Farms, estates and rescue teams have to move tools, sacks and hoses over ground where a van can't go and carrying is slow. They need a four-wheel folding cargo robot that is driven from a distance, carries its load on an open floor, and travels to the job in a pickup. They buy from a catalogue and have no technician, so two people must be able to fold it without tools.

It works in rain and mud. Ramps and footbridges on customers' land are rated at 350 kg. If the radio link or the supply fails, it must stop and stay put, also on a slope. The operator must see over the load.

The maker is a small steel-fabrication shop with two welders. Tooling for the whole product may cost at most €40,000.

| Need | Target or limit |
|---|---|
| Volume | 200 a year |
| Payload | 180 kg |
| Own mass | at most 170 kg |
| Top speed | 30 km/h |
| Running time | 4 h at a mean of 15 km/h |
| Slope, laden | climb for some minutes, and hold parked: 20° |
| Ready for work | at most 2.3 m long, 1.3 m wide, 1.65 m high |
| Folded, in the pickup | at most 1.4 m long, 1.3 m wide, 1.65 m high |
| Lift when folding | at most 200 N a person |
| Clearance under the frame | at least 250 mm |
| Cargo floor | at least 1.5 m², at most 800 mm above ground |
| Rail round the floor | at least 200 mm high; takes a push of 250 N |
| Camera | at least 1.2 m above ground |
| Works cost | at most €9,000 |

The designer's answer:

## What 350 kg asks of four wheels

Laden at the limit, the robot weighs 3,434 N, or 858 N a wheel. I allow 2.5 g for a drop off a bank, which is 2.15 kN a wheel. The clearance calls for large wheels, so I take 650 mm motorcycle tyres on 18-inch rims, which are stock goods. At 30 km/h they turn at 245 rpm.

A 20° slope asks 3,434 × sin 20° × 0.325 = 382 N m, or 95 N m a wheel. Rolling resistance of 5% adds about 13.

## Main choices

| Question | Chosen | Alternative, and why it loses |
|---|---|---|
| Steering | Skid steering | A steered axle needs links, and room for the wheels to swing inside 1.3 m |
| Drive | A motor in each hub | A motor and chain a side: the chain would have to cross the fold |
| Fold direction | Deck to deck | Belly to belly: the axles lie 685 and 460 mm from the fold, so 650 mm wheels on one track collide |
| Fold place | 150 mm ahead of the middle | In the middle it is 150 mm shorter folded, but cuts through the battery boxes |
| Deck | 1.5 mm aluminium | The same sheet in steel weighs about 25 kg instead of 9 |

## Turning on the spot sets the motor

With a wheelbase of 1,145 mm and a track of 890, 0.79 of each tyre's grip acts along the wheel. At a friction of 0.7 that asks 0.79 × 0.7 × 858 × 0.325 = 154 N m. The bought direct-drive motor gives 200 N m for a short time and 68 lasting. The peak turns the robot up to a friction of 0.9. The lasting torque climbs only about 11°, so a thermistor in the winding limits steeper climbs to minutes.

Each hub has a spring-applied brake of 145 N m, 580 in all against the slope's 382. Brakes of 120 would do while all four work, but if one fails, 360 remain and the robot can roll away. So I ask for at least 382 × 1.5 / 4 = 143 N m: any three then have the torque to hold, at a fifth more load on their tabs; their grip, with the upper wheels unloaded by the slope, asks for stronger ones, as the check shows. The springs close when current fails, so parking needs no power.

## A wheel held on both sides

In a spot turn, a side force of 370 N at the tyre puts 120 N m on the axle. A stub axle would pass all of it into one plate. I set each wheel between two trusses, whose 6 mm axle plates stand 164 mm apart, so the moment becomes about 0.7 kN up at one plate and down at the other. The axle drops out downward through open slots. A clamped torque arm at each end grips its flats and closes the slot: 100 N m over 42 mm is 2.4 kN on its M6 screw.

## A fold that carries the load

Take the whole weight at mid-wheelbase: 3,434 × 1.145 / 4 = 983 N m, or 2,460 at 2.5 g. The chords lie 402 mm apart, so each carries 6.1 kN. On top, two crossmembers butt and take the push. Below, four tapered spigots align the rails, and ball lock pins through the inner two take the pull, 3.1 kN each against a rating of 28. The hinge carries the front half while it swings.

Two drop legs and the rear wheels carry the rear half while the fold is open. The decks close 28 mm apart at the hinge, onto a 20 mm rubber pad, and a pin holds them folded. If a hand slips, the front half falls and the gap crushes fingers. Two grips on the nose's lower rail keep the hands out of it: folded, they lie about 260 mm above the rear deck. The fall itself must be braked by a damper that works to either side but not against the lift, to be sized.

## Frame, rail and mast

The frame is 20 mm square steel tube, 1 mm thick, and 1.5 round the axles, fold and locks. This suits a welding shop and holds the mass down. Three vees of 15 mm tube brace the floor. I estimate about 230 MPa in a spot turn, still to be measured, so I choose S355. That doesn't help the welds against fatigue: their life in turns has to be worked out, and gussets added where it is short.

Cameras and satellite terminal ride on a braced mast. Mast and fence stand on pegs in sockets, each held by a detent pin, and lift off before folding.

## How each family is made

| Pieces | Material | Process, and what it asks |
|---|---|---|
| Frame, fence and mast tubes | S355 | Sawn, welded in jigs; straight tubes with flat cuts |
| Axle plates, hinge plates, tabs | S355 | Laser-cut; hinge eyes reamed in line after welding |
| Spigots, sockets | S355 | Turned from bar |
| Pegs, axles, torque arms | 42CrMo4 | Turned; arms laser-cut; pegs preheated for welding |
| Rotor rings | S235 | Turned from thick tube |
| Hub covers, stator carriers | A356 | Gravity die cast, 2° draft, seats turned |
| Decks, boxes | 5052 | Laser-cut; boxes bent |
| Terminal cradle | ASA | Printed |

Only the two castings get metal moulds; mats and foam are cut on cheap steel-rule dies. At 1,600 covers and 800 carriers a year the moulds save turning both from solid.

Motors, brake calipers, grips, rims, tyres, spokes, bearings, controllers, batteries and cameras are bought.

## Power and leads

Two packs of 50.4 V and 25 Ah hold 2.52 kWh. They sit with the switchgear and controls in four lidded boxes, all behind the fold. Only two supply leads and one signal lead cross it, in hanging loops. Each motor lead leaves through an 11 mm bore in the axle. A shunt resistor takes braking energy that full packs refuse. The stop button has two contacts: one drops the contactor, the other the controllers' enable line.

## Assembly and service

1. Weld and coat each half; join them at the hinge; fit legs and shunt.
2. Build the wheels on the bench, lift them into their slots, clamp the arms, fit the brakes.
3. Fill the boxes on the bench, slide them in from the side and screw them from below; add controllers and leads.
4. Rivet the decks; set fence and mast.

A wheel comes out after its brake, nuts and arms, with its lead unplugged and the lead's cable ties cut.

## Check

| Target | Verdict |
|---|---|
| 200 a year | To be tested: 108 frame tubes each is much work for two welders. At 220 days a year they have 2 × 220 / 200 = 2.2 for each; if a trial frame with its fence, mast and boxes takes longer, welding must be bought in |
| Payload 180 kg | To be tested: the fold's chords and pins suffice by calculation (3,060 N / 83 mm² = 37 MPa of 355 at the pin holes), the rest of the frame needs a load test |
| Own mass | Budget 132 kg; the pieces add up to about 152, and to about 158 with the third pack and its box, before the damper, an estimate; with the payload that is 338 of the ramps' 350; to be weighed |
| 30 km/h | Motor speed of 245 rpm matches; to be tested laden |
| 4 h | Missed laden, else to be tested: 2,520 Wh / 600 W = 4.2 h, at an estimated mean. Laden all the way, rolling resistance of 5% alone takes 715 W, which leaves at most 3.5 h. A third pack is needed: 3,780 Wh / 4 h = 945 W, which leaves 230 W for losses and electronics, to be tested; it adds 5.4 kg, cost and a fifth box, between the full bay and the rear axle |
| 20° | Torque suffices, also with one brake out: 3 × 145 = 435 N m against 382. Grip may not: with a lower brake out, the upper wheels must hold (382 − 145) / 2 = 119 N m each, which at a friction of 0.7 takes 119 / 0.325 / 0.7 = 523 N on each, and with the laden centre of mass an estimated 0.7 m up they carry only about 450, so the robot can slide even on dry ground. The calipers must therefore give at least 382 − 2 × 450 × 0.7 × 0.325 = 177 N m. This, grip on wet ground, and the minutes until the winding gets too hot, to be tested |
| Ready for work | Met: 2,104 × 1,142 × 1,456 mm of 2,300 × 1,300 × 1,650, over stop guards and grips, axle ends and camera |
| Folded | Met: about 1,241 × 1,142 × 1,471 mm of 1,400 × 1,300 × 1,650, without the soft cable loops; fence and mast travel beside it, if the buyer has the room. How it gets aboard is to be worked out: folded it stands on two wheels and two legs |
| Lift | About 56.4 kg × 9.81 × 0.443 / 0.90 / 2 = 136 N each at the grips to start, and about 164 N when the half's centre of mass is level with the hinge; to be tested with the damper, which must run free here, as only 36 N a person is left. Every pin that must come out has a handle or ring, so none needs a tool |
| Clearance | Met under the frame itself: 297 mm against 250, at the brake magnets. Missed close beside the tyres, where the brake discs hang to 223. Will the buyer accept that? Discs of 140 mm would clear, but lose about a third of the brake torque. That leaves 4 × 145 × 2/3 = 387 N m, hardly more than the slope's 382, and 290 if one fails, so their calipers would have to press half as hard again, and for 177 N m 1.8 times as hard |
| Floor | Area and height met: 1.935 × 0.885 = 1.71 m² against 1.5, 723.5 mm up against 800. Not open: the mast stands in it |
| Rail | Height met: 266 mm against 200. Push to be tested: sideways it gives 285 MPa of 355 in the tail rail at a socket, and 390 in a 42CrMo4 peg, beside its weld |
| Camera | Met: its base is at 1,356 mm against 1,200. Over a load as high as the rail, the driving camera at 1,343 can see the ground from about 2.5 m ahead; higher loads hide more |
| Rain and mud | To be tested; isolator, charge socket and satellite terminal meet the rain too, so all three are bought to IP65, the socket with its cap on |
| Stop on lost link or supply | To be tested |
| Tooling and works cost | Not costed, so neither €40,000 nor €9,000 is shown to hold, and quotes are needed; stock rims and tyres, sawn tube and only two casting designs serve them |

The mast splits the floor: behind it 805 mm of length stays free, with the fold pad standing 20 mm proud there, and ahead of it two stays slant down to the deck. Hinges stand 27 mm above the deck. There is no sprung suspension, so the tyres alone soften the ride, and skid steering wears them.

Still open, and not yet in the model that follows:

- Before release: the fold damper, whose force, stroke and mounts on both halves have to be worked out; the third pack, whose box needs mounts, and whose lead needs a way to the isolator past the floor braces and the other leads; stronger calipers; the welds' life; how the folded robot gets aboard; both costs.
- With the buyer: clearance at the discs; room for fence and mast in the pickup; the mast in the floor, which must otherwise move to one end.

design.py (build123d, millimetres) builds the pieces and their assembly, and ends with product, the parts list, where each made piece names the folder of its shop programs. Part 1 of 4:

FILE: design.py
"""Four-wheel folding cargo robot: a welded tube truss on four hub-motor wheels, with a deck, a mesh fence and a mast."""

import functools
import math
from collections import namedtuple

from build123d import *


# ---------------------------------------------------------------- frame
HALF_LENGTH, HALF_WIDTH = 1000, 540
CLEARANCE, END_BOTTOM, FRAME_TOP = 300, 475, 722
TUBE = 20
WALL, AXLE_WALL = 1.0, 1.5  # tube walls; the thicker one round the axles, hinges and locks
OUTER_Y = HALF_WIDTH - TUBE / 2
INNER_Y = 360  # trusses inboard of the wheels
TRUSS_Y = (-OUTER_Y, OUTER_Y, -INNER_Y, INNER_Y)
TOP_Z, UNDER_TOP = FRAME_TOP - TUBE / 2, FRAME_TOP - TUBE
SILL_Z, SILL_TOP = CLEARANCE + TUBE / 2, CLEARANCE + TUBE
END_X, END_INSIDE, END_Z = HALF_LENGTH - TUBE / 2, HALF_LENGTH - TUBE, END_BOTTOM + TUBE / 2
FOLD_X = 150
REAR_FOLD_X, FRONT_FOLD_X, NOSE_X = FOLD_X - TUBE / 2, FOLD_X + TUBE / 2, END_X - TUBE
REAR, FRONT, SIDES = -1, 1, (-1, 1)
AXLE_X = {REAR: -535, FRONT: 610}
KINK_X = {REAR: -145, FRONT: 330}  # where the lower rail starts to rise
DIAGONAL_X = {REAR: -238, FRONT: 363}  # top of the diagonal, which aims at the axle
HANGER_OUT, HANGER_DROP = 33, 22  # the hanger stands beyond the axle and ends below it
HANGER_X = {end: AXLE_X[end] + end * HANGER_OUT for end in (REAR, FRONT)}
BAY_UPRIGHT_X, MULLION_Y = -113, 225
MAST_X, MAST_Y, STAY_FOOT_X = -165, 220, 490
BEARER_X = (-770, HANGER_X[REAR], -365, STAY_FOOT_X, HANGER_X[FRONT])  # under the deck
CROSSMEMBER_X = (REAR_FOLD_X, FRONT_FOLD_X, NOSE_X)
FLOOR_X = (-133, REAR_FOLD_X, 250)  # cross tubes between the sills
AXLE_TIE_Z = 435  # cross tube between the inner hangers
APEX_Y, BAY_BRACE_Y, AXLE_BRACE_Y = 15, 170, 330  # the floor's braces, in three vees: where their ends land
KNEE_Y, KNEE_UP = 60, 25  # braces from the inner hangers to the deck bearers
STRINGER_Y = 190  # carries the hinge
PANEL, PANEL_IN = 0.6, 1  # end sheets, and how far inside the end frame they lie
NOSE_PLATE, TAIL_PLATE = 0.8, 1.0
VENT_D, VENT_SLOT, VENT_WIDE, VENT_BRIDGE = 104, 6, 14, 8  # ring of slots in the nose plate; the upper two are wider
DECK, DECK_GAP = 1.5, 1
DECK_Z = FRAME_TOP + DECK
RIVET_D, RIVET_HOLE = 4, 4.2  # deck rivets
RIVET_Y = (-300, 0, 300)
RIVET_X = {REAR: (-900, -580, -260, 60), FRONT: (240, 570, 900)}
MAT, MAT_AT = (120, 190, 3), ((400, 40), (715, 130))  # rubber mats on the front deck

# ---------------------------------------------------------------- fold
HINGE_RISE, HINGE_R, HINGE_TAIL = 14, 13, 70
HINGE_Z = DECK_Z + HINGE_RISE
HINGE_PIN, HINGE_BUSH, HINGE_GRIP = 12, 14, 20  # ISO 7379 shoulder screw 12 x 20 in a flanged bush
CHEEK, LUG, CHEEK_BORE = 5, 8, HINGE_PIN + 0.03
SPIGOT_D, SPIGOT_SHANK, SPIGOT_NOSE, SPIGOT_CONE = 15.5, 30, 24, 12
LOCK_D, LOCK_HOLE, LOCK_AT = 8, 8.2, 15  # ball lock pin, and its place ahead of the fold
PLUG_WELD, LOCK_PULL, PIN_PULL, LIFT_CLEAR = 8, 27, 48, 1050
PAD_D, PAD_H, PAD_AT = 150, 20, (-690, -130)
FOLD_RANGE = 180 + math.degrees((2 * HINGE_RISE - PAD_H) / (HALF_LENGTH - FOLD_X))
CATCH_AT, CATCH_T, CATCH_HOLE = 600, 6, 8.5  # lugs on the left top rails, so far from the fold; pinned, they hold it folded
CATCH_Z = HINGE_Z - CATCH_AT * math.tan(math.radians(FOLD_RANGE - 180) / 2)
LEG, LEG_X, LEG_Y, LEG_HOLE, LEG_STOP_D = 16, FRONT_FOLD_X, 310, 8.5, 4  # drop legs that carry the rear half while the fold is open
LEG_FOOT, GUIDE_L, LEG_PIN_UP = (40, 50, 3), 80, 55
LEG_SETTINGS, LEG_PITCH = 3, 12  # pin holes for the leg let down: the shorter settings allow for the tyres' sink and for uneven ground
LEG_DROPS = [0, *[CLEARANCE - k * LEG_PITCH for k in reversed(range(LEG_SETTINGS))]]
GUIDE_Z = CLEARANCE + LEG_FOOT[2]
LEG_PIN_Z, LEG_STOP_Z = GUIDE_Z + LEG_PIN_UP, GUIDE_Z + GUIDE_L + CLEARANCE + LEG_STOP_D / 2
GRIP_D, GRIP_SPAN, GRIP_OUT, GRIP_BEND, GRIP_Y = 12, 120, 49, 15, 380  # handles on the nose, by which two people fold the front half

# ---------------------------------------------------------------- fence and mast
FENCE_Y, FENCE_FOOT, FENCE_TOP = 455, 734, 990
RAIL, CORNER, LIGHT_WALL, POST_WALL = 15, 25, 1.0, 1.5
RAIL_Z = (FENCE_FOOT + 2 + RAIL / 2, FENCE_TOP - 1 - RAIL / 2)
FENCE_X = {REAR: (-END_X, -455, REAR_FOLD_X), FRONT: (NOSE_X, 495, FRONT_FOLD_X)}  # corner, middle and fold post
MESH_WIRE, MESH_PITCH, MESH_RISE, MESH_ROWS = 2, 40, 46, 4
SOCKET_D, SOCKET_BORE, SOCKET_FLANGE, SOCKET_LIP, SOCKET_DEEP = 16, 13, 19, 2, 42
SOCKET_HOLE, SOCKET_TOP = SOCKET_D + 0.25, FRAME_TOP + SOCKET_LIP
PEG_D, PEG_LENGTH, PEG_COLLAR, PEG_PLUG = 12, 48, 16.5, 10
PEG_PIN_D, PEG_PIN_DOWN, SOCKET_PIN_HOLE, PEG_PIN_HOLE = 6, 34, 6.5, 7  # under the deck; it keeps a peg from hopping out
PIN_AIM = {-END_X: 15, REAR_FOLD_X: 15, MAST_X: 10}  # pins pull out to the side; these so many degrees aft, past a post
FOOT_PLATE, POST_FOOT_D = (19, 46, 1.5), 14
PEG_SEAT = SOCKET_TOP + FOOT_PLATE[2]
HEAD_Z, HEAD_BACK, HEAD_FRONT = 1343, -200, -92
HEAD_TOP = HEAD_Z + TUBE / 2
STAY_PIN_Z, STAY_PIN_D, STAY_PAST = FRAME_TOP + 15, 6, 9
STAY_CHEEK, STAY_GAP = 6, 17
BRACE_DOWN, BRACE_Y, BRACE_DROP = 205, 72, 1
ARM_Y, ARM_END = 45, 105
MAST_NUT_LIP = 2
HEAD_SLEEVE, ARM_SLEEVE, SLEEVE_PLAY = (14, 3.5), (10, 2), 0.25  # diameter and wall; they keep the screws from crushing the tubes
TAB, TAB_REACH, TAB_Z = 4, 28, (746, 1040)  # cable tabs on the left upright
SHELF, SHELF_BACK, SHELF_HALF = 3, -190, 65
SHELF_Z = HEAD_TOP + SHELF
CAMERA_X, CAMERA_D, CAMERA_H, CAMERA_PCD = -140, 104, 100, 44
EYE, EYE_HOLES = (45, 44, TUBE), [(75, s * 12) for s in SIDES]  # driving camera between the shelf arms
SWITCH, SWITCH_X, SWITCH_SCREW = (60, 56, 16), -50, 20  # network switch on the shelf
DISH_L, DISH_W, DISH_T, DISH_HUMP, DISH_TILT = 298, 259, 8, 12, 8
CRADLE_X, CRADLE_L, CRADLE_H = 60, 90, 22  # middle, length, height at the middle
CRADLE_HOLES = [(x, y) for x in (-31, 31) for y in (-ARM_Y, ARM_Y)]
DISH_HOLES = [(x, y) for x in (-30, 30) for y in (-22, 22)]
SHELF_BOLT_X = -60
ARM_SLEEVE_X = (SHELF_BOLT_X, *[CRADLE_X + x for x, _ in CRADLE_HOLES[::2]])

# ---------------------------------------------------------------- wheel (z along the axle, outboard positive)
TYRE_R, WHEEL_Y, KNOB_ROWS = 325, 445, 46
SEAT_R, LIP_R, WELL_R, BED = 229.5, 243.5, 220.5, 4  # 18 x 1.85 motorcycle rim
RIM_INSIDE, RIM_WALL = 23.5, 3.5
SPOKES, SPOKE_D, SPOKE_R, SPOKE_BEND, SPOKE_HEAD, SPOKE_THREAD = 36, 2.5, 119.5, 2.75, (5.2, 1.5), 12
SPOKE_NECK, SPOKE_LIE = {True: 2.65, False: 3.2}, 2.5  # outer and inner: the elbow starts in the hole and beds on its edge; an outer spoke then lies on the flange
NIPPLE_D, NIPPLE_HEAD, NIPPLE_L, NIPPLE_SINK = 5, 8, 15, 1.2
SPOKE_HOLE, SPOKE_SINK, VALVE_D, VALVE_HOLE, VALVE_AT = 3, 4.2, 8, 8.4, 5
RING_HALF, RING_BORE, DRUM_R, FLANGE_R, FLANGE = 33, 103.7, 107, 124, 4
COVER_R, COVER_FACE, COVER_WALL, COVER_SCREW_R, COVER_SCREWS, COVER_SCREW_HOLE = 116, 45, 4, 112, 9, 4.5
BOSS_R, BOSS_FACE, PILOT, COVER_BEAD_R = 28, 61, 3, 88
RIB_L, RIB_H = 55, 5  # inside the covers
BREATHER_R, BREATHER_ANGLE, BREATHER_D, BREATHER_PITCH, BREATHER_GRIP = 70, -30, 12, 1.5, 7
BEARING_D, BEARING_OD, BEARING_W, BEARING_Z = 20, 47, 14, 34  # 6204
SEAL_OD, SEAL_W, SEAL_FLOOR = 35, 7, 59  # 20 x 35 x 7
DISC_D, DISC_T, DISC_PCD, DISC_BORE = 203, 1.8, 44, 34  # six-bolt standard, on the inboard face of each hub
STATOR_R, STATOR_BORE, STACK, SLOTS, POLES, AIR_GAP = 100, 79, 50, 51, 46, 0.7
COIL_IN, COIL_OUT, COIL_END, TOOTH = 85, 96.5, 5, 5.6
HALL_R, HALL_SLOTS, HALL_BOARD = 97.6, (-3, 0, 3), (80, 99.8, 27)  # the board's radii and half angle
BOARD = 1.6
HUB_R, HUB_FROM, HUB_TO, WEB, CARRIER_RIM, WINDOW_D, WINDOW_R = 21, -14, 29, 7, 3.5, 30, 47  # stator carrier
SEAT_D, COLLAR_D, PRESS = 25, 28, 0.05  # axle
JOURNAL_R, STEP_Z = (BEARING_D - 0.02) / 2, BEARING_Z - 0.15  # g6: the inner rings stand still and slide on; the steps stand back, so that the covers' screws don't load the balls
KEY_W, KEY_H, KEY_L, KEY_DEEP = 8, 7, 32, 4  # DIN 6885
CLIP_GROOVE, CLIP_SLOT, CLIP_T = 23.9, 1.3, 1.2  # DIN 471
THREAD_D, THREAD_PITCH, FLATS, AXLE_END = 18, 1.5, 15, 31
LEAD_BORE, LEAD_HOLE_Z, LEAD_WINDOW = 11, -23.5, 18  # the motor lead's way, in which it is potted
PLATE, ARM_T, ARM_REACH, ARM_SCREW_HOLE, WASHER = 6, 10, 42, 6.4, 3
ARM_R, ARM_SLIT, PINCH_DOWN, PINCH_SEAT = 17, 2, 15, -15  # the torque arm's clamp, and its screw below the axle
SHOULDER = {1: HALF_WIDTH - WHEEL_Y, -1: WHEEL_Y - INNER_Y - TUBE / 2 - PLATE}  # outboard, inboard
CALIPER_UP, CALIPER_EAR, CALIPER_TAB, TAB_FROM, PAD_LIFT = 8, (60, 20), 8, 75, 0.3
CALIPER_X, CALIPER_MAGNET, CALIPER_BACK = 104, (72, 32), -TAB_FROM - CALIPER_TAB - 6
CALIPER_HOLES = [(CALIPER_EAR[0], s * CALIPER_EAR[1]) for s in SIDES]

# ---------------------------------------------------------------- bay
BOX_L, BOX_W, BOX_H, BOX_T, BOX_BEND = 330, 112, 148, 1.2, 1.5
BOX_X, BOX_Y = (-80, 52), 315  # gear boxes behind, battery boxes ahead
BOX_BEARER_Y, BOX_SCREW, BOX_TAB = 200, 30, (76, 18, 3)  # a box is screwed from below to a tab on the bearer and one on the sill
BOX_HOLES = [(y + TUBE - BOX_Y, s * BOX_SCREW) for y in (BOX_BEARER_Y, INNER_Y) for s in SIDES]
BOX_HOLE, NUT_ROOM = 6.4, 11  # for an M5 clinch nut, and round it
LID_H, LID_END_PLAY, LID_SIDE_PLAY, LID_FOAM, LID_SQUEEZE, LID_SCREW_Z = 24, 0.5, 1.2, 5, 1.5, 139
LID_TOP = BOX_H + LID_FOAM - LID_SQUEEZE + BOX_T
ENTRY_Z, ENTRY_D, ENTRY_R, ISOLATOR_Z, CHARGE_Z = 85, 63, 22, 92, 52
PACK_L, PACK_W, PACK_PAD, PACK_STOP, PACK_LINER = 275, 100, 12, 15, (200, 80, 5)
GEAR_L, GEAR_W, GEAR_T, EAR_Y, EAR = 300, 100, 6, 43, 4  # mounting plate in a gear box
POWER_X = {"Precharge relay": -136, "Bus bar": -75, "Contactor": 5, "Main fuse": 62, "Converter": 120}
CONTROL_X = {"Radio receiver": 66, "Router": 116}
MAIN_BOARD, MAIN_BOARD_X, BOARD_HOLES, STANDOFF = (130, 90), -38, (120, 80), 10
BOARD_PLUGS = {"supply": (-43, 36), "stop": (-19, 36), "mast": (20, 36), "router": (44, 36), "bus": (-20, -36), "receiver": (44, -36)}
DRIVE_L, DRIVE_W, DRIVE_H, DRIVE_EARS = 130, 80, 54, (71, 25)  # motor controller
DRIVE_X, DRIVE_Y = {REAR: -75, FRONT: 255}, OUTER_Y - TUBE / 2 - 2 - DRIVE_W / 2
STRAP_W, STRAP_T = 12, 4
STRAP_HOLES = [(0, DRIVE_Y - (OUTER_Y + INNER_Y) / 2 + s * DRIVE_EARS[1]) for s in SIDES]
SHUNT_L, SHUNT_W, SHUNT_H, SHUNT_EARS = 300, 80, 48, (25, 157)  # braking resistor, in the open air on the rear axle tie
STOP_AT, AERIAL_AT, GUARD_GAP, GUARD_OUT = (-175, 660), (110, 660), 100, 48  # on the tail plate
MOTOR_LEAD, SUPPLY_LEAD, BATTERY_LEAD, MAIN_LEAD, LINK_LEAD, SIGNAL_LEAD, MAST_LEAD = 10.5, 10.5, 13, 9, 7, 5, 6.5  # cable diameters
BRANCH_LEAD, CHARGE_PITCH = 4, 6  # single wire of 2.5 mm2, and the charge socket's two contacts
TIE_W, TIE_T, HOLDER_DROP = 4.8, 1.2, 25  # cable ties, and holders under the deck
TIED = {MOTOR_LEAD: -3, SIGNAL_LEAD: 6}  # where the motor lead and the brake lead lie across a tube

X, Y, Z = Vector(1, 0, 0), Vector(0, 1, 0), Vector(0, 0, 1)
ON, UNDER = (Align.CENTER, Align.CENTER, Align.MIN), (Align.CENTER, Align.CENTER, Align.MAX)


def polar(r, degrees, z=0):
    return Vector(r * math.cos(math.radians(degrees)), r * math.sin(math.radians(degrees)), z)


def frame(origin, z_dir, x_dir=None):
    return Location(Plane(origin=origin, z_dir=z_dir, x_dir=x_dir))


def turned(profile):
    """A body of revolution about z, from (radius, z) corners; a third number rounds its corner."""
    with BuildPart() as body:
        with BuildSketch(Plane.XZ) as section:
            Polygon(*[corner[:2] for corner in profile], align=None)
            for r, z, radius in [corner for corner in profile if len(corner) == 3]:
                fillet(section.vertices().sort_by_distance((r, z))[0], radius)
        revolve(axis=Axis.Z)
    return body.part


# ================================================================ tubes
# A tube lies along x from 0. Its ends are (mitre, bevel); a hole is (x, diameter, "top", "under", "through" or "across").
Tube = namedtuple("Tube", "length size wall start end holes place")
HOLE_WAYS = {"top": (-Y, 0.5), "under": (Y, 0.5), "through": (-Y, 1), "across": (-Z, 1)}
TUBE_CORNER = 2


def member(a, b, across, start=None, end=None, size=TUBE, wall=WALL, holes=()):
    """The tube whose centre line runs from a to b, cut to the faces with the normals start and end."""
    a, b = Vector(a), Vector(b)
    plane = Plane(origin=a, x_dir=b - a, z_dir=across)

    def cut(normal):
        normal = normal or plane.x_dir
        return tuple(math.degrees(math.atan(-normal.dot(way) / normal.dot(plane.x_dir))) for way in (plane.y_dir, plane.z_dir))

    return Tube((b - a).length, size, wall, cut(start), cut(end), tuple(holes), Location(plane))


def lengthwise(x0, x1, z, holes=(), **more):
    return member((x0, 0, z), (x1, 0, z), -Y, holes=[(x - x0, *hole) for x, *hole in holes], **more)


def crosswise(y0, y1, z, holes=(), **more):
    return member((0, y0, z), (0, y1, z), X, holes=[(y - y0, *hole) for y, *hole in holes], **more)


def upright(z0, z1, **more):
    return member((0, 0, z0), (0, 0, z1), -Y, **more)


def tube(t):
    with BuildPart() as part:
        with BuildSketch(Plane.YZ.offset(-2 * t.size)):
            RectangleRounded(t.size, t.size, TUBE_CORNER)
            RectangleRounded(t.size - 2 * t.wall, t.size - 2 * t.wall, TUBE_CORNER - t.wall, mode=Mode.SUBTRACT)
        extrude(amount=t.length + 4 * t.size)
        for x, angles, keep in ((0, t.start, Keep.TOP), (t.length, t.end, Keep.BOTTOM)):
            split(bisect_by=Plane((x, 0, 0), z_dir=(1, *(-math.tan(math.radians(a)) for a in angles))), keep=keep)
        for x, d, kind in t.holes:
            way, share = HOLE_WAYS[kind]
            with Locations(frame(X * x - way * t.size / 2, way)):
                Cylinder(d / 2, share * t.size, align=ON, mode=Mode.SUBTRACT)
    return part.part


def rise(end):
    """Direction of the lower rail from its kink to the end frame, and its upward normal."""
    way = Vector(end * END_INSIDE - KINK_X[end], 0, END_Z - SILL_Z).normalized()
    return way, Vector(-end * way.Z, 0, abs(way.X))


def on_rail(end, x):
    way = rise(end)[0]
    return Vector(KINK_X[end], 0, SILL_Z) + way * ((x - KINK_X[end]) / way.X)


def down_to_rail(end, top, toward):
    """A tube from under the top rail, along toward, to the upper face of the rising lower rail."""
    up = rise(end)[1]
    foot = top + toward * ((on_rail(end, 0) + up * TUBE / 2 - top).dot(up) / toward.dot(up))
    return dict(a=foot, b=top, across=-Y, start=up, end=Z)


def floor_brace(a, b):
    """Between the faces of two cross tubes, rolled so that both cuts are plain mitres."""
    return member(a, b, X.cross(Vector(b) - Vector(a)), X, X, **LIGHT)


LIGHT = dict(size=RAIL, wall=LIGHT_WALL)
KINK = {end: rise(end)[0] + X * end for end in (REAR, FRONT)}  # normal of the mitre at each kink
RIVETS_ACROSS = [(y, RIVET_HOLE, "top") for y in RIVET_Y]
FENCE_SOCKETS = [(s * FENCE_Y, SOCKET_HOLE, "through") for s in SIDES]
SPIGOT_WELD = [(FOLD_X - SPIGOT_SHANK / 2, PLUG_WELD, "under")]
INNER_SPAN, OUTER_SPAN = INNER_Y - TUBE / 2, OUTER_Y - TUBE / 2

TOP_RAIL = {REAR: lengthwise(-END_INSIDE, FOLD_X, TOP_Z, [(x, RIVET_HOLE, "top") for x in RIVET_X[REAR]]),
            FRONT: lengthwise(FOLD_X, END_INSIDE, TOP_Z, [(x, RIVET_HOLE, "top") for x in RIVET_X[FRONT]])}
INNER_RAIL = {REAR: lengthwise(-END_INSIDE, FOLD_X - TUBE, TOP_Z), FRONT: lengthwise(FOLD_X + TUBE, END_INSIDE - TUBE, TOP_Z)}
STRINGER = {REAR: lengthwise(MAST_X + TUBE / 2, FOLD_X - TUBE, TOP_Z, wall=AXLE_WALL),
            FRONT: lengthwise(FOLD_X + TUBE, STAY_FOOT_X - TUBE / 2, TOP_Z, wall=AXLE_WALL)}
CROSSMEMBER = crosswise(-OUTER_SPAN, OUTER_SPAN, TOP_Z, RIVETS_ACROSS + FENCE_SOCKETS, wall=AXLE_WALL)
DECK_BEARER = crosswise(-INNER_SPAN, INNER_SPAN, TOP_Z, RIVETS_ACROSS)
MAST_BEARER = crosswise(-INNER_SPAN, INNER_SPAN, TOP_Z, RIVETS_ACROSS + [(s * MAST_Y, SOCKET_HOLE, "through") for s in SIDES])
CROSS_TUBE = crosswise(-INNER_SPAN, INNER_SPAN, 0)
TIE = crosswise(0, OUTER_Y - INNER_Y - TUBE, 0)
END_RAIL = crosswise(-OUTER_Y, OUTER_Y, 0, start=Y - Z, end=Y + Z)
TAIL_RAIL = crosswise(-OUTER_Y, OUTER_Y, TOP_Z, RIVETS_ACROSS + FENCE_SOCKETS, start=Y + Z, end=Y - Z)
END_POST = member((0, 0, END_Z), (0, 0, TOP_Z), X, start=Y - Z, end=Y + Z)
MULLION = upright(END_BOTTOM + TUBE, UNDER_TOP)
UPRIGHT = upright(SILL_TOP, UNDER_TOP)
SHORT_UPRIGHT = member(**down_to_rail(REAR, Vector(MAST_X, 0, UNDER_TOP), -Z))
HANGER = upright(TYRE_R - HANGER_DROP, UNDER_TOP, wall=AXLE_WALL)
DIAGONAL = {end: member(**down_to_rail(end, Vector(DIAGONAL_X[end], 0, UNDER_TOP), Vector(AXLE_X[end] - DIAGONAL_X[end], 0, TYRE_R - UNDER_TOP)), wall=AXLE_WALL)
            for end in (REAR, FRONT)}
RISING_RAIL = {end: member(on_rail(end, KINK_X[end]), on_rail(end, HANGER_X[end] - end * TUBE / 2), -Y, KINK[end], X, wall=AXLE_WALL) for end in (REAR, FRONT)}
END_STAY = {end: member(on_rail(end, HANGER_X[end] + end * TUBE / 2), on_rail(end, end * END_INSIDE), -Y, X, X) for end in (REAR, FRONT)}
REAR_SILL = lengthwise(KINK_X[REAR], FOLD_X, SILL_Z, SPIGOT_WELD, start=KINK[REAR], wall=AXLE_WALL)
FRONT_SILL = lengthwise(FOLD_X, KINK_X[FRONT], SILL_Z, end=KINK[FRONT], wall=AXLE_WALL)
LOCK_SILL = lengthwise(FOLD_X, KINK_X[FRONT], SILL_Z, [(FOLD_X + LOCK_AT, LOCK_HOLE, "across")], end=KINK[FRONT], wall=AXLE_WALL)
BOX_BEARER = lengthwise(FLOOR_X[0] + TUBE / 2, FLOOR_X[1] - TUBE / 2, SILL_Z)
BAY_BRACE = [floor_brace((FLOOR_X[0] + TUBE / 2, s * APEX_Y, SILL_Z), (FLOOR_X[1] - TUBE / 2, s * BAY_BRACE_Y, SILL_Z)) for s in SIDES]
AXLE_BRACE = {end: [floor_brace((HANGER_X[end] - end * TUBE / 2, s * APEX_Y, AXLE_TIE_Z), (x + end * TUBE / 2, s * AXLE_BRACE_Y, SILL_Z)) for s in SIDES]
              for end, x in ((REAR, FLOOR_X[0]), (FRONT, FLOOR_X[2]))}
KNEE_BRACE = member((0, INNER_SPAN, AXLE_TIE_Z + KNEE_UP), (0, KNEE_Y, UNDER_TOP), X, Y, Z, **LIGHT)
LEG_GUIDE = upright(GUIDE_Z, GUIDE_Z + GUIDE_L, wall=AXLE_WALL, holes=[(LEG_PIN_UP, LEG_HOLE, "through")])
DROP_LEG = upright(GUIDE_Z, LEG_STOP_Z + 8, size=LEG,
                   holes=[*[(LEG_PIN_UP + drop, LEG_HOLE, "through") for drop in LEG_DROPS], (LEG_STOP_Z - GUIDE_Z, LEG_STOP_D, "across")])

CORNER_POST = upright(FENCE_FOOT, FENCE_TOP, size=CORNER, wall=LIGHT_WALL)
FENCE_POST = upright(FENCE_FOOT, FENCE_TOP, size=RAIL, wall=POST_WALL)
CORNER_RAIL = {end: lengthwise(*sorted((x[0] - end * CORNER / 2, x[1] + end * RAIL / 2)), 0, **LIGHT) for end, x in FENCE_X.items()}
MIDDLE_RAIL = {end: lengthwise(*sorted((x[1] - end * RAIL / 2, x[2] + end * RAIL / 2)), 0, **LIGHT) for end, x in FENCE_X.items()}
FENCE_END_RAIL = crosswise(0, FENCE_Y - CORNER / 2 - RAIL / 2, 0, **LIGHT)

STAY_TOP, STAY_PIN = Vector(HEAD_FRONT, 0, HEAD_Z), Vector(STAY_FOOT_X, 0, STAY_PIN_Z)
STAY_WAY = (STAY_PIN - STAY_TOP).normalized()
MAST_UPRIGHT = upright(FENCE_FOOT, HEAD_Z - TUBE / 2 - MAST_NUT_LIP, size=RAIL, wall=POST_WALL)
HEAD_BAR = lengthwise(HEAD_BACK, HEAD_FRONT, HEAD_Z, [(MAST_X, HEAD_SLEEVE[0] + SLEEVE_PLAY, "through")])
HEAD_CROSSBAR = crosswise(TUBE / 2 - MAST_Y, MAST_Y - TUBE / 2, HEAD_Z)
SHELF_ARM = lengthwise(HEAD_FRONT, ARM_END, HEAD_Z, [(x, ARM_SLEEVE[0] + SLEEVE_PLAY, "through") for x in ARM_SLEEVE_X])
STAY = member(STAY_TOP, STAY_PIN + STAY_WAY * STAY_PAST, -Y, start=X, holes=[((STAY_PIN - STAY_TOP).length, STAY_PIN_D + 0.2, "across")], **LIGHT)
BRACE = {s: member(STAY_TOP + Y * s * BRACE_Y - Z * BRACE_DROP, STAY_TOP + STAY_WAY * BRACE_DOWN + Y * s * (MAST_Y - RAIL / 2), STAY_WAY.cross(Y), X, Y, **LIGHT) for s in SIDES}


def make_rear_top_rail():
    return tube(TOP_RAIL[REAR])


def make_front_top_rail():
    return tube(TOP_RAIL[FRONT])


def make_rear_inner_rail():
    return tube(INNER_RAIL[REAR])


def make_front_inner_rail():
    return tube(INNER_RAIL[FRONT])


def make_rear_stringer():
    return tube(STRINGER[REAR])


def make_front_stringer():
    return tube(STRINGER[FRONT])


def make_crossmember():
    return tube(CROSSMEMBER)


def make_deck_bearer():
    return tube(DECK_BEARER)


def make_mast_bearer():
    return tube(MAST_BEARER)


def make_cross_tube():
    return tube(CROSS_TUBE)


def make_tie():
    return tube(TIE)


def make_end_rail():
    return tube(END_RAIL)


def make_tail_rail():
    return tube(TAIL_RAIL)


def make_end_post():
    return tube(END_POST)


def make_mullion():
    return tube(MULLION)


def make_upright():
    return tube(UPRIGHT)


def make_short_upright():
    return tube(SHORT_UPRIGHT)


def make_hanger():
    return tube(HANGER)


def make_rear_diagonal():
    return tube(DIAGONAL[REAR])


def make_front_diagonal():
    return tube(DIAGONAL[FRONT])


def make_rear_rising_rail():
    return tube(RISING_RAIL[REAR])


def make_front_rising_rail():
    return tube(RISING_RAIL[FRONT])


def make_rear_end_stay():
    return tube(END_STAY[REAR])


def make_front_end_stay():
    return tube(END_STAY[FRONT])


def make_rear_sill():
    return tube(REAR_SILL)


def make_front_sill():
    return tube(FRONT_SILL)


def make_lock_sill():
    return tube(LOCK_SILL)


def make_box_bearer():
    return tube(BOX_BEARER)


def make_bay_brace():
    return tube(BAY_BRACE[0])


def make_rear_floor_brace():
    return tube(AXLE_BRACE[REAR][0])


def make_front_floor_brace():
    return tube(AXLE_BRACE[FRONT][0])


def make_knee_brace():
    return tube(KNEE_BRACE)


def make_leg_guide():
    return tube(LEG_GUIDE)


def make_drop_leg():
    return tube(DROP_LEG)


def make_corner_post():
    return tube(CORNER_POST)


def make_fence_post():
    return tube(FENCE_POST)


def make_rear_corner_rail():
    return tube(CORNER_RAIL[REAR])


def make_front_corner_rail():
    return tube(CORNER_RAIL[FRONT])


def make_rear_middle_rail():
    return tube(MIDDLE_RAIL[REAR])


def make_front_middle_rail():
    return tube(MIDDLE_RAIL[FRONT])


def make_fence_end_rail():
    return tube(FENCE_END_RAIL)


def make_mast_upright():
    return tube(MAST_UPRIGHT)


def make_head_bar():
    return tube(HEAD_BAR)


def make_head_crossbar():
    return tube(HEAD_CROSSBAR)


def make_shelf_arm():
    return tube(SHELF_ARM)


def make_mast_stay():
    return tube(STAY)


def make_right_brace():
    return tube(BRACE[-1])


def make_left_brace():
    return tube(BRACE[1])


# ================================================================ frame plates and fittings
def make_end_sheet():
    with BuildPart() as sheet:
        Box(OUTER_SPAN - MULLION_Y - TUBE / 2, MULLION.length, PANEL, align=ON)
    return sheet.part


def centre_plate_outline():
    with BuildSketch(mode=Mode.PRIVATE) as outline:
        RectangleRounded(2 * MULLION_Y + TUBE - 4, FRAME_TOP - END_BOTTOM - 4, 2)
    return outline.sketch


def make_nose_plate():
    with BuildPart() as plate:
        with BuildSketch():
            add(centre_plate_outline())
            with BuildSketch(mode=Mode.SUBTRACT):  # six slots in a ring
                Circle(VENT_D / 2 + VENT_SLOT / 2)
                Circle(VENT_D / 2 - VENT_SLOT / 2, mode=Mode.SUBTRACT)
                with BuildSketch():
                    Circle(VENT_D / 2 + VENT_WIDE / 2)
                    Circle(VENT_D / 2 - VENT_WIDE / 2, mode=Mode.SUBTRACT)
                    Polygon((0, 0), polar(2 * VENT_D, 30), polar(2 * VENT_D, 150), align=None, mode=Mode.INTERSECT)
                with PolarLocations(VENT_D / 2, 6, start_angle=90):
                    Rectangle(2 * VENT_WIDE, VENT_BRIDGE, mode=Mode.SUBTRACT)
        extrude(amount=NOSE_PLATE)
    return plate.part


END_MIDDLE = (FRAME_TOP + END_BOTTOM) / 2


def make_tail_plate():
    with BuildPart() as plate:
        with BuildSketch():
            add(centre_plate_outline())
            for (y, z), d in ((STOP_AT, 22.3), (AERIAL_AT, 16.2)):  # stop button and aerial
                with Locations((-y, z - END_MIDDLE)):
                    Circle(d / 2, mode=Mode.SUBTRACT)
        extrude(amount=TAIL_PLATE)
    return plate.part


def make_stop_guard():
    """A bow from the tail rail to the end rail, which stands further out than the stop button"""
    half, button = (FRAME_TOP - END_BOTTOM) / 2 - 3, STOP_AT[1] - END_MIDDLE
    with BuildPart() as guard:
        with BuildSketch() as outline:
            Polygon((0, -half), (GUARD_OUT, button - 40), (GUARD_OUT, button + 40), (0, half), (0, half - 14), (GUARD_OUT - 12, button + 31), (GUARD_OUT - 12, button - 38), (0, 30 - half), align=None)
            fillet(outline.vertices().filter_by_position(Axis.X, 1, GUARD_OUT), 10)
        extrude(amount=2, both=True)
    return guard.part


def make_grip():
    """Bow handle of round bar, from one foot along x to the other"""
    with BuildPart() as grip:
        with BuildLine(Plane.XZ) as path:
            leg = Line((0, 0), (0, GRIP_OUT - GRIP_BEND))
            bend = JernArc(leg @ 1, leg % 1, GRIP_BEND, -90)
            bar = Line(bend @ 1, bend @ 1 + X * (GRIP_SPAN - 2 * GRIP_BEND))
            back = JernArc(bar @ 1, bar % 1, GRIP_BEND, -90)
            Line(back @ 1, back @ 1 - Z * (GRIP_OUT - GRIP_BEND))
        with BuildSketch():
            Circle(GRIP_D / 2)
        sweep(path=path.line)
    return grip.part


def make_axle_plate():
    """About the axle, x toward the robot's end: one horn lies on the hanger, the other on the diagonal."""
    near, far, low = HANGER_OUT - 7, HANGER_OUT + 7, -HANGER_DROP
    with BuildPart() as plate:
        with BuildSketch() as outline:
            Polygon((-ARM_REACH - 13, low), (far, low), (far, 105), (near, 105), (near, 28), (-9, 28), (-62, 102), (-75, 93), (-35, 34), (-ARM_REACH - 13, 12), align=None)
            fillet(outline.vertices(), 5)
            Circle(THREAD_D / 2 + 0.1, mode=Mode.SUBTRACT)
            with BuildSketch(mode=Mode.ADD):  # cheeks of the slot, against the flats
                with Locations((-THREAD_D / 2 - 0.1, 0), (THREAD_D / 2 + 0.1, 0)):
                    Rectangle(THREAD_D - FLATS, THREAD_D)
            Rectangle(FLATS + 0.2, 2 * HANGER_DROP, align=(Align.CENTER, Align.MAX), mode=Mode.SUBTRACT)
            with Locations((0, low)):  # lead-in
                Rectangle(FLATS - 2, FLATS - 2, rotation=45, mode=Mode.SUBTRACT)
            with Locations((-ARM_REACH, 0), (HANGER_OUT, 48)):  # M6 for the torque arm, and a plug weld to the hanger
                Circle(3, mode=Mode.SUBTRACT)
        extrude(amount=PLATE / 2, both=True)
    return plate.part


def make_torque_arm():
    """Slit below the axle, where a screw draws it shut on both flats."""
    low, tail = -PINCH_DOWN - 7, 9
    with BuildPart() as arm:
        with BuildSketch() as outline:
            Circle(ARM_R)
            with Locations((-ARM_REACH, 0)):
                Circle(tail)
            Polygon(polar(ARM_R, 101), polar(tail, 101) - X * ARM_REACH, (-ARM_REACH, -tail), (PINCH_SEAT, -tail), (PINCH_SEAT, low), (ARM_R, low), (ARM_R, 0), align=None)
            fillet(outline.vertices().group_by(Axis.Y)[0], 2)
            with Locations((-ARM_REACH, 0)):
                Circle(ARM_SCREW_HOLE / 2, mode=Mode.SUBTRACT)
            with BuildSketch(mode=Mode.SUBTRACT):  # fits the flats of the axle
                Circle(THREAD_D / 2 + 0.15)
                Rectangle(FLATS + 0.1, 2 * THREAD_D, mode=Mode.INTERSECT)
                Rectangle(ARM_SLIT, -2 * low, align=(Align.CENTER, Align.MAX))
        extrude(amount=ARM_T / 2, both=True)
        with Locations(frame((0, -PINCH_DOWN, 0), X)):
            Cylinder(3, ARM_R, align=ON, mode=Mode.SUBTRACT)  # M6
            Cylinder(3.3, -PINCH_SEAT, align=UNDER, mode=Mode.SUBTRACT)
    return arm.part


def make_caliper_tab():
    """About the caliper's middle line, x from the axle"""
    root, (reach, half) = HANGER_OUT + TUBE / 2, CALIPER_EAR
    with BuildPart() as tab:
        with BuildSketch() as outline:
            with Locations((root, 0)):
                Rectangle(reach + 10 - root, 2 * half + 20, align=(Align.MIN, Align.CENTER))
            fillet(outline.vertices().group_by(Axis.X)[-1], 6)
            with Locations(*CALIPER_HOLES):  # M6
                Circle(3, mode=Mode.SUBTRACT)
        extrude(amount=CALIPER_TAB)
    return tab.part


def strap(length, holes):
    with BuildPart() as bar:
        with BuildSketch():
            Rectangle(STRAP_W, length)
            with Locations(*holes):  # M4
                Circle(2, mode=Mode.SUBTRACT)
        extrude(amount=STRAP_T)
    return bar.part


def make_controller_strap():
    return strap(TIE.length, STRAP_HOLES)


SHUNT_HOLES = [(0, s * SHUNT_EARS[0]) for s in SIDES]


def make_shunt_strap():
    return strap(2 * SHUNT_EARS[0] + STRAP_W, SHUNT_HOLES)


def make_box_tab():
    """About the line of its holes; its edge toward -y is welded on."""
    length, width, thickness = BOX_TAB
    with BuildPart() as tab:
        with BuildSketch():
            with Locations((0, (width - TUBE) / 2)):
                RectangleRounded(length, width, 2)
            with GridLocations(2 * BOX_SCREW, 0, 2, 1):
                Circle(3.25, mode=Mode.SUBTRACT)
        extrude(amount=thickness)
    return tab.part


def make_leg_foot():
    """About the leg, which stands at its rear edge."""
    length, width, thickness = LEG_FOOT
    with BuildPart() as foot:
        with BuildSketch():
            with Locations((length / 2 - LEG / 2 - 1, 0)):
                RectangleRounded(length, width, 5)
            Circle(2.5, mode=Mode.SUBTRACT)  # drains the leg
        extrude(amount=thickness)
    return foot.part


def hinge_plate(thickness, hole):
    """About the hinge's axis, with its tail along x on the stringer."""
    foot = FRAME_TOP - HINGE_Z
    with BuildPart() as plate:
        with BuildSketch():
            Circle(HINGE_R)
            Polygon(polar(HINGE_R, 70), polar(HINGE_R, -100), (1, foot), (HINGE_TAIL, foot), (HINGE_TAIL, foot + 4), align=None)
            Circle(hole / 2, mode=Mode.SUBTRACT)
        extrude(amount=thickness / 2, both=True)
    return plate.part


def make_hinge_cheek():
    return hinge_plate(CHEEK, CHEEK_BORE)


def make_hinge_lug():
    return hinge_plate(LUG, HINGE_BUSH)


def pin_lug(pin_z, hole, thickness):
    """About its hole; it stands on the top of the frame."""
    foot = FRAME_TOP - pin_z
    with BuildPart() as lug:
        with BuildSketch():
            Circle(STAY_PAST)
            with Locations((0, foot / 2)):
                Rectangle(2 * STAY_PAST, -foot)
            Circle(hole / 2, mode=Mode.SUBTRACT)
        extrude(amount=thickness / 2, both=True)
    return lug.part


def make_stay_cheek():
    return pin_lug(STAY_PIN_Z, STAY_PIN_D + 0.3, STAY_CHEEK)


def make_catch_lug():
    return pin_lug(CATCH_Z, CATCH_HOLE, CATCH_T)


SPIGOT_FIT = TUBE / 2 - AXLE_WALL - 0.05
SPIGOT_PROFILE = [(0, -SPIGOT_SHANK), (SPIGOT_FIT - 1, -SPIGOT_SHANK), (SPIGOT_FIT, 1 - SPIGOT_SHANK), (SPIGOT_FIT, -1), (SPIGOT_D / 2, 0),
                  (SPIGOT_D / 2, SPIGOT_NOSE), (SPIGOT_D / 2 - 2.5, SPIGOT_NOSE + SPIGOT_CONE), (0, SPIGOT_NOSE + SPIGOT_CONE)]


def make_spigot():
    with BuildPart() as spigot:
        add(turned(SPIGOT_PROFILE))
        with Locations((0, 0, LOCK_AT)):
            Cylinder(LOCK_HOLE / 2, TUBE, rotation=(90, 0, 0), mode=Mode.SUBTRACT)
    return spigot.part


SOCKET_OUTSIDE = [(SOCKET_D / 2 - 0.5, -SOCKET_DEEP), (SOCKET_D / 2, 0.5 - SOCKET_DEEP), (SOCKET_D / 2, 0), (SOCKET_FLANGE / 2, 0),
                  (SOCKET_FLANGE / 2, SOCKET_LIP - 0.5), (SOCKET_FLANGE / 2 - 0.5, SOCKET_LIP)]


def make_socket():
    with BuildPart() as socket:
        add(turned([(SOCKET_BORE / 2, -SOCKET_DEEP), *SOCKET_OUTSIDE, (SOCKET_BORE / 2 + 0.5, SOCKET_LIP), (SOCKET_BORE / 2, SOCKET_LIP - 0.5)]))
        with Locations((0, 0, -PEG_PIN_DOWN)):
            Cylinder(SOCKET_PIN_HOLE / 2, TUBE, rotation=(0, 90, 0), mode=Mode.SUBTRACT)
    return socket.part


PEG_TOP, PEG_PIN_Z = FENCE_FOOT - PEG_SEAT, FRAME_TOP - PEG_PIN_DOWN - PEG_SEAT  # from the collar's seat on the foot plate
PEG_END = [(PEG_D / 2 - 1.5, -PEG_LENGTH), (PEG_D / 2, 4 - PEG_LENGTH), (PEG_D / 2, 0), (PEG_COLLAR / 2, 0)]
Peg = namedtuple("Peg", "collar plug")


def peg_top(size, wall):
    """The collar on which a post of that size stands, and the plug inside it."""
    plug, lip = size / 2 - wall - 0.1, size / 2 - 0.3
    collar = [(PEG_COLLAR / 2, PEG_TOP - 3), (lip, PEG_TOP - 3), (lip, PEG_TOP)] if size > PEG_COLLAR else [(PEG_COLLAR / 2, PEG_TOP)]
    return Peg(collar, [(plug, PEG_TOP), (plug, PEG_TOP + PEG_PLUG - 0.5), (plug - 0.5, PEG_TOP + PEG_PLUG)])


PEG, CORNER_PEG = peg_top(RAIL, POST_WALL), peg_top(CORNER, LIGHT_WALL)


def turned_peg(top):
    with BuildPart() as peg:
        add(turned([(0, -PEG_LENGTH), *PEG_END, *top.collar, *top.plug, (0, PEG_TOP + PEG_PLUG)]))
        with Locations((0, 0, PEG_PIN_Z)):
            Cylinder(PEG_PIN_HOLE / 2, TUBE, rotation=(0, 90, 0), mode=Mode.SUBTRACT)
    return peg.part


def make_peg():
    return turned_peg(PEG)


def make_corner_peg():
    return turned_peg(CORNER_PEG)


POST_FOOT = [(POST_FOOT_D / 2, 0), (POST_FOOT_D / 2, PEG_TOP), *PEG.plug]


def make_post_foot():
    return turned([(0, 0), *POST_FOOT, (0, PEG_TOP + PEG_PLUG)])


def make_foot_plate():
    with BuildPart() as plate:
        with BuildSketch():
            RectangleRounded(*FOOT_PLATE[:2], 3)
            Circle(PEG_D / 2 + 0.15, mode=Mode.SUBTRACT)
        extrude(amount=FOOT_PLATE[2])
    return plate.part


MAST_NUT_L = 16
MAST_NUT_OUTSIDE = [(RAIL / 2 - POST_WALL - 0.6, -MAST_NUT_L), (RAIL / 2 - POST_WALL - 0.1, 0.5 - MAST_NUT_L), (RAIL / 2 - POST_WALL - 0.1, -MAST_NUT_LIP),
                    (RAIL / 2 - 0.3, -MAST_NUT_LIP), (RAIL / 2 - 0.3, 0)]


def make_mast_nut():
    """Tapped M6 through"""
    return turned([(3, -MAST_NUT_L), *MAST_NUT_OUTSIDE, (3, 0)])


def sleeve(d, wall):
    with BuildPart() as part:
        with BuildSketch():
            Circle(d / 2)
            Circle(d / 2 - wall, mode=Mode.SUBTRACT)
        extrude(amount=TUBE)
    return part.part


def make_head_sleeve():
    return sleeve(*HEAD_SLEEVE)


def make_arm_sleeve():
    return sleeve(*ARM_SLEEVE)


def make_cable_tab():
    """About its hole; the square end is welded to the upright."""
    with BuildPart() as tab:
        with BuildSketch():
            Circle(13)
            Polygon(polar(13, 105), (RAIL / 2 - TAB_REACH, RAIL / 2 - 2), (RAIL / 2 - TAB_REACH, 2 - RAIL / 2), polar(13, -105), align=None)
            Circle(8.1, mode=Mode.SUBTRACT)
        extrude(amount=TAB)
    return tab.part


# ================================================================ deck
DECK_SPAN = {REAR: (-HALF_LENGTH, FOLD_X - DECK_GAP), FRONT: (FOLD_X + DECK_GAP, HALF_LENGTH)}
RIVET_ROWS = {REAR: (-END_X, *BEARER_X[:3], MAST_X, REAR_FOLD_X), FRONT: (FRONT_FOLD_X, *BEARER_X[3:], NOSE_X)}
DECK_RIVETS = {end: [(x, y) for x in RIVET_ROWS[end] for y in RIVET_Y] + [(x, s * OUTER_Y) for x in RIVET_X[end] for s in SIDES] for end in (REAR, FRONT)}
SOCKETS = {REAR: [(x, s * y) for x, y in ((-END_X, FENCE_Y), (REAR_FOLD_X, FENCE_Y), (MAST_X, MAST_Y)) for s in SIDES],
           FRONT: [(x, s * FENCE_Y) for x in (NOSE_X, FRONT_FOLD_X) for s in SIDES]}
MAST_SOCKET = (MAST_X + TAB_REACH, MAST_Y)


def deck(end):
    x0, x1 = DECK_SPAN[end]
    with BuildPart() as sheet:
        with BuildSketch():
            with Locations(((x0 + x1) / 2, 0)):
                RectangleRounded(x1 - x0, 2 * HALF_WIDTH - 2, 3)
            with Locations(*DECK_RIVETS[end]):
                Circle(RIVET_HOLE / 2, mode=Mode.SUBTRACT)
            with Locations(*SOCKETS[end]):
                RectangleRounded(SOCKET_FLANGE + 7, SOCKET_FLANGE + 4, 3, mode=Mode.SUBTRACT)
            with Locations(*[(FOLD_X, s * STRINGER_Y) for s in SIDES]):
                RectangleRounded(2 * HINGE_TAIL + 10, HINGE_GRIP + 10, 3, mode=Mode.SUBTRACT)
                SlotOverall(HINGE_GRIP + 46, 2 * HINGE_R, rotation=90, mode=Mode.SUBTRACT)  # passes the pin's head and nut
            with Locations((FOLD_X + end * CATCH_AT, HALF_WIDTH)):  # passes the catch's lugs
                RectangleRounded(2 * STAY_PAST + 8, 2 * TUBE + 6, 3, mode=Mode.SUBTRACT)
            if end == REAR:
                with Locations(MAST_SOCKET):
                    Circle(8.1, mode=Mode.SUBTRACT)
            else:
                with Locations(*[(STAY_FOOT_X, s * MAST_Y) for s in SIDES]):
                    RectangleRounded(2 * STAY_PAST + 8, STAY_GAP + 2 * STAY_CHEEK + 8, 3, mode=Mode.SUBTRACT)
        extrude(amount=DECK)
    return sheet.part


def make_rear_deck():
    return deck(REAR)


def make_front_deck():
    return deck(FRONT)


def make_deck_mat():
    with BuildPart() as mat:
        Box(*MAT, align=ON)
    return mat.part


def make_fold_pad():
    with BuildPart() as pad:
        Cylinder(PAD_D / 2, PAD_H, align=ON)
    return pad.part


# ================================================================ fence mesh and mast equipment
MESH_SPAN = {end: abs(x[0] - x[2]) - CORNER / 2 - 2 for end, x in FENCE_X.items()}


def mesh(length):
    """Welded wire mesh in x and y about its middle; the upright wires lie on z = 0."""
    height = RAIL_Z[1] - RAIL_Z[0] + 6
    with BuildPart() as panel:
        with Locations((0, 0, MESH_WIRE / 2)):
            with GridLocations(MESH_PITCH, 0, int((length - 10) // MESH_PITCH) + 1, 1):
                Cylinder(MESH_WIRE / 2, height, rotation=(90, 0, 0))
        with Locations((0, 0, 1.25 * MESH_WIRE)):
            with GridLocations(0, MESH_RISE, 1, MESH_ROWS):
                Cylinder(MESH_WIRE / 2, length, rotation=(0, 90, 0))
    return panel.part


def make_rear_mesh():
    return mesh(MESH_SPAN[REAR])


def make_front_mesh():
    return mesh(MESH_SPAN[FRONT])


def make_end_mesh():
    return mesh(2 * FENCE_Y - CORNER - 4)


def tube_cap(size, wall):
    with BuildPart() as cap:
        with BuildSketch():
            RectangleRounded(size, size, TUBE_CORNER)
        extrude(amount=3)
        chamfer(cap.faces().sort_by(Axis.Z)[-1].edges(), 1)
        with BuildSketch():
            RectangleRounded(size - 2 * wall, size - 2 * wall, TUBE_CORNER - wall)
        extrude(amount=-8)
    return cap.part


def make_post_cap():
    return tube_cap(RAIL, POST_WALL)


def make_corner_cap():
    return tube_cap(CORNER, LIGHT_WALL)


def make_bar_cap():
    return tube_cap(TUBE, WALL)


CAMERA_HOLES = [polar(CAMERA_PCD / 2, a) for a in (180, 70, -70)]

SWITCH_HOLES = [(s * SWITCH_SCREW, 0) for s in SIDES]


def make_shelf():
    with BuildPart() as shelf:
        with BuildSketch():
            with Locations(((SHELF_BACK + ARM_END) / 2, 0)):
                RectangleRounded(ARM_END - SHELF_BACK, 2 * SHELF_HALF, 8)
            with Locations(*[(CRADLE_X + x, y) for x, y in CRADLE_HOLES], *[(SHELF_BOLT_X, s * ARM_Y) for s in SIDES]):
                Circle(2.75, mode=Mode.SUBTRACT)
            with Locations(*[X * CAMERA_X + p for p in CAMERA_HOLES], *[(SWITCH_X + x, y) for x, y in SWITCH_HOLES], *EYE_HOLES):
                Circle(2.25, mode=Mode.SUBTRACT)
            with Locations((SWITCH_X, 0)):  # passes the driving camera's plug
                Circle(8, mode=Mode.SUBTRACT)
        extrude(amount=SHELF)
    return shelf.part


DISH_SEAT = Location((0, 0, CRADLE_H), (0, -DISH_TILT, 0))  # the cradle's sloping face
CRADLE_FLOOR, LIMITER_D = 6, 8  # metal sleeves in the floor take the screws' clamp


def make_cradle():
    with BuildPart() as cradle:
        with BuildSketch():
            RectangleRounded(CRADLE_L, 2 * SHELF_HALF, 8)
        extrude(amount=2 * CRADLE_H)
        split(bisect_by=Plane(DISH_SEAT), keep=Keep.BOTTOM)
        with Locations(*CRADLE_HOLES):  # for M5 inserts
            Cylinder(3, 12, align=ON, mode=Mode.SUBTRACT)
        with Locations(*[(x - CRADLE_X, y) for x, y in EYE_HOLES]):  # over the driving camera's screws
            Cylinder(4.5, 3, align=ON, mode=Mode.SUBTRACT)
        with Locations(DISH_SEAT):
            with Locations(*DISH_HOLES):
                Cylinder(LIMITER_D / 2 + 0.15, 2 * CRADLE_FLOOR + 1, mode=Mode.SUBTRACT)
                with Locations((0, 0, -CRADLE_FLOOR)):
                    Cylinder(5.5, 2 * CRADLE_H, align=UNDER, mode=Mode.SUBTRACT)
    return cradle.part


def make_terminal():
    """Flat satellite terminal, about the middle of its mounting pad."""
    ahead = DISH_L / 2 - CRADLE_L / 2 - 5
    with BuildPart() as terminal:
        with BuildSketch():
            RectangleRounded(CRADLE_L - 6, 2 * SHELF_HALF - 6, 6)
        with BuildSketch(Plane.XY.offset(DISH_HUMP)):
            with Locations((ahead, 0)):
                RectangleRounded(DISH_L, DISH_W, 6)
        loft(ruled=True)
        extrude(terminal.faces().sort_by(Axis.Z)[-1], amount=DISH_T)
        with Locations(*DISH_HOLES):  # M5
            Cylinder(2.5, 9, align=ON, mode=Mode.SUBTRACT)
    return terminal.part


CAMERA_CAP, CAMERA_PIVOT = 28, (48, 12)


def camera_shell():
    top = CAMERA_H - CAMERA_CAP
    return turned([(0, 0), (45, 0), (45, 22), (42, 26), (44, 40), (CAMERA_D / 2 - 2, top - 8), (CAMERA_D / 2, top - 7), (CAMERA_D / 2, top), (0, top)])


def make_camera_windows():
    """The optics: a slanted window rises from the pivot on each side, and a third looks aft."""
    with BuildPart() as windows:
        with Locations(Location((20, 0, 37), (0, -40, 0))):
            Box(48, 2 * CAMERA_D, 13)
        with Locations((30 - CAMERA_D / 2, 0, 50)):
            Box(CAMERA_D, 50, 16)
        add(camera_shell(), mode=Mode.INTERSECT)
    return windows.part


def make_camera():
    """All-round turret camera: a tapering body on a base with two pivot screws."""
    reach, height = CAMERA_PIVOT
    with BuildPart() as camera:
        add(camera_shell())
        add(make_camera_windows(), mode=Mode.SUBTRACT)
        with Locations((0, 0, height)):
            Cylinder(6, 2 * reach, rotation=(90, 0, 0))
        with Locations(*CAMERA_HOLES):  # M4
            Cylinder(2, 8, align=ON, mode=Mode.SUBTRACT)
    return camera.part


def make_camera_cap():
    seam, r = CAMERA_H - CAMERA_CAP, CAMERA_D / 2 - 2
    return turned([(0, seam), (r - 1, seam), (r - 1, seam + 1), (r + 1, seam + 1), (r, seam + 5), (r, CAMERA_H - 3, 2), (r / 2, CAMERA_H, 100), (0, CAMERA_H)])


def make_driving_camera():
    """Hangs under z = 0 and looks along x, under the satellite terminal"""
    length, width, height = EYE
    with BuildPart() as camera:
        with Locations((ARM_END - length / 2, 0)):
            Box(length, width, height, align=UNDER)
        fillet(camera.edges().filter_by(Axis.X), 3)
        with Locations(frame((ARM_END, 0, -height / 2), X)):  # the lens
            Cone(5, 8, 2, align=UNDER, mode=Mode.SUBTRACT)
        with Locations(*EYE_HOLES):  # M4
            Cylinder(2, 8, align=UNDER, mode=Mode.SUBTRACT)
    return camera.part


def make_network_switch():
    with BuildPart() as switch:
        with BuildSketch():
            RectangleRounded(*SWITCH[:2], 5)
        extrude(amount=SWITCH[2])
        with Locations(*SWITCH_HOLES):  # M4
            Cylinder(2, 8, align=ON, mode=Mode.SUBTRACT)
    return switch.part


# ================================================================ hub motor
AXLE_TIP = {way: way * (SHOULDER[way] + AXLE_END) for way in SIDES}
KEY_Z = (HUB_FROM + HUB_TO) / 2
KEY_SEATS = [frame((s * (SEAT_D / 2 - KEY_DEEP), 0, KEY_Z), X * s, Z) for s in SIDES]


def axle_end(way):
    """Corners from the tip to the bearing's shoulder."""
    r, tip, shoulder = JOURNAL_R, AXLE_TIP[way], way * SHOULDER[way]
    return [(THREAD_D / 2 - 1.2, tip), (THREAD_D / 2, tip - way * 1.2), (THREAD_D / 2, shoulder), (r - 0.3, shoulder), (r, shoulder - way * 1.2), (r, way * STEP_Z)]


AXLE_SEAT_R = (SEAT_D + PRESS) / 2
AXLE_OUTBOARD = [*axle_end(1), (AXLE_SEAT_R - 0.5, STEP_Z), (AXLE_SEAT_R, STEP_Z - 1), (AXLE_SEAT_R, HUB_FROM), (COLLAR_D / 2, HUB_FROM)]
AXLE_INBOARD = [*axle_end(-1), (COLLAR_D / 2 - 1, -STEP_Z), (COLLAR_D / 2, 1 - STEP_Z)]
LEAD_DEPTH = LEAD_HOLE_Z - AXLE_TIP[-1] + 5
DRILL_CONE = 0.3  # of a drill's diameter


def make_axle():
    with BuildPart() as axle:
        add(turned([(0, AXLE_TIP[1]), *AXLE_OUTBOARD, *AXLE_INBOARD[::-1], (0, AXLE_TIP[-1])]))
        add(turned([(CLIP_GROOVE / 2, HUB_TO), (SEAT_D, HUB_TO), (SEAT_D, HUB_TO + CLIP_SLOT), (CLIP_GROOVE / 2, HUB_TO + CLIP_SLOT)]), mode=Mode.SUBTRACT)
        with Locations(*[(s * (FLATS + THREAD_D) / 2, 0, AXLE_TIP[way] - way * AXLE_END / 2) for s in SIDES for way in SIDES]):
            Box(THREAD_D, 2 * THREAD_D, AXLE_END, mode=Mode.SUBTRACT)
        with BuildSketch(*[Plane(seat) for seat in KEY_SEATS]):
            SlotOverall(KEY_L, KEY_W)
        extrude(amount=KEY_H, mode=Mode.SUBTRACT)
        floor = AXLE_TIP[-1] + LEAD_DEPTH
        add(turned([(0, AXLE_TIP[-1]), (LEAD_BORE / 2, AXLE_TIP[-1]), (LEAD_BORE / 2, floor), (0, floor + DRILL_CONE * LEAD_BORE)]), mode=Mode.SUBTRACT)
        with BuildSketch(Plane.YZ):
            with Locations((0, LEAD_HOLE_Z)):
                SlotOverall(LEAD_WINDOW, LEAD_BORE, rotation=90)
        extrude(amount=COLLAR_D, mode=Mode.SUBTRACT)
    return axle.part


CARRIER_R, CARRIER_LIP = STATOR_BORE - 0.03, 3  # bonded into the stator
DRAFT = math.tan(math.radians(2))


def carrier_profile(stock=0):
    """With stock on the machined faces it is the casting, which parts at the lip."""
    half, inside, web = STACK / 2, CARRIER_R - CARRIER_RIM, WEB / 2
    top, lean = half + CARRIER_LIP, DRAFT * half
    if stock:
        outside = [(CARRIER_R + stock, -half), (CARRIER_R + stock + 2 * lean, half - stock, 1.5), (CARRIER_R + CARRIER_LIP + stock + 0.3, half - stock), (CARRIER_R + CARRIER_LIP + stock + 0.5, top)]
        bore = [(SEAT_D / 2 - stock - 2 * lean, HUB_TO + stock), (SEAT_D / 2 - stock, HUB_FROM - stock)]
    else:
        outside = [(CARRIER_R - 0.5, -half), (CARRIER_R, 0.5 - half), (CARRIER_R, half), (CARRIER_R + CARRIER_LIP, half), (CARRIER_R + CARRIER_LIP, top)]
        bore = [(SEAT_D / 2, HUB_TO), (SEAT_D / 2, HUB_FROM + 0.8), (SEAT_D / 2 + 0.8, HUB_FROM)]
    return [(HUB_R - DRAFT * stock, HUB_FROM - stock), (HUB_R + DRAFT * (-web - HUB_FROM), -web, 4), (inside - lean, -web, 4), (inside, -half), *outside,
            (inside, top), (inside - lean, web, 4), (HUB_R + DRAFT * (HUB_TO - web), web, 4), (HUB_R - DRAFT * stock, HUB_TO + stock), *bore]


def carrier_body(stock=0):
    with BuildPart() as body:
        add(turned(carrier_profile(stock)))
        with PolarLocations(WINDOW_R, 6):
            Cone(WINDOW_D / 2 - DRAFT * WEB, WINDOW_D / 2 + DRAFT * WEB, 2 * WEB, mode=Mode.SUBTRACT)
    return body.part
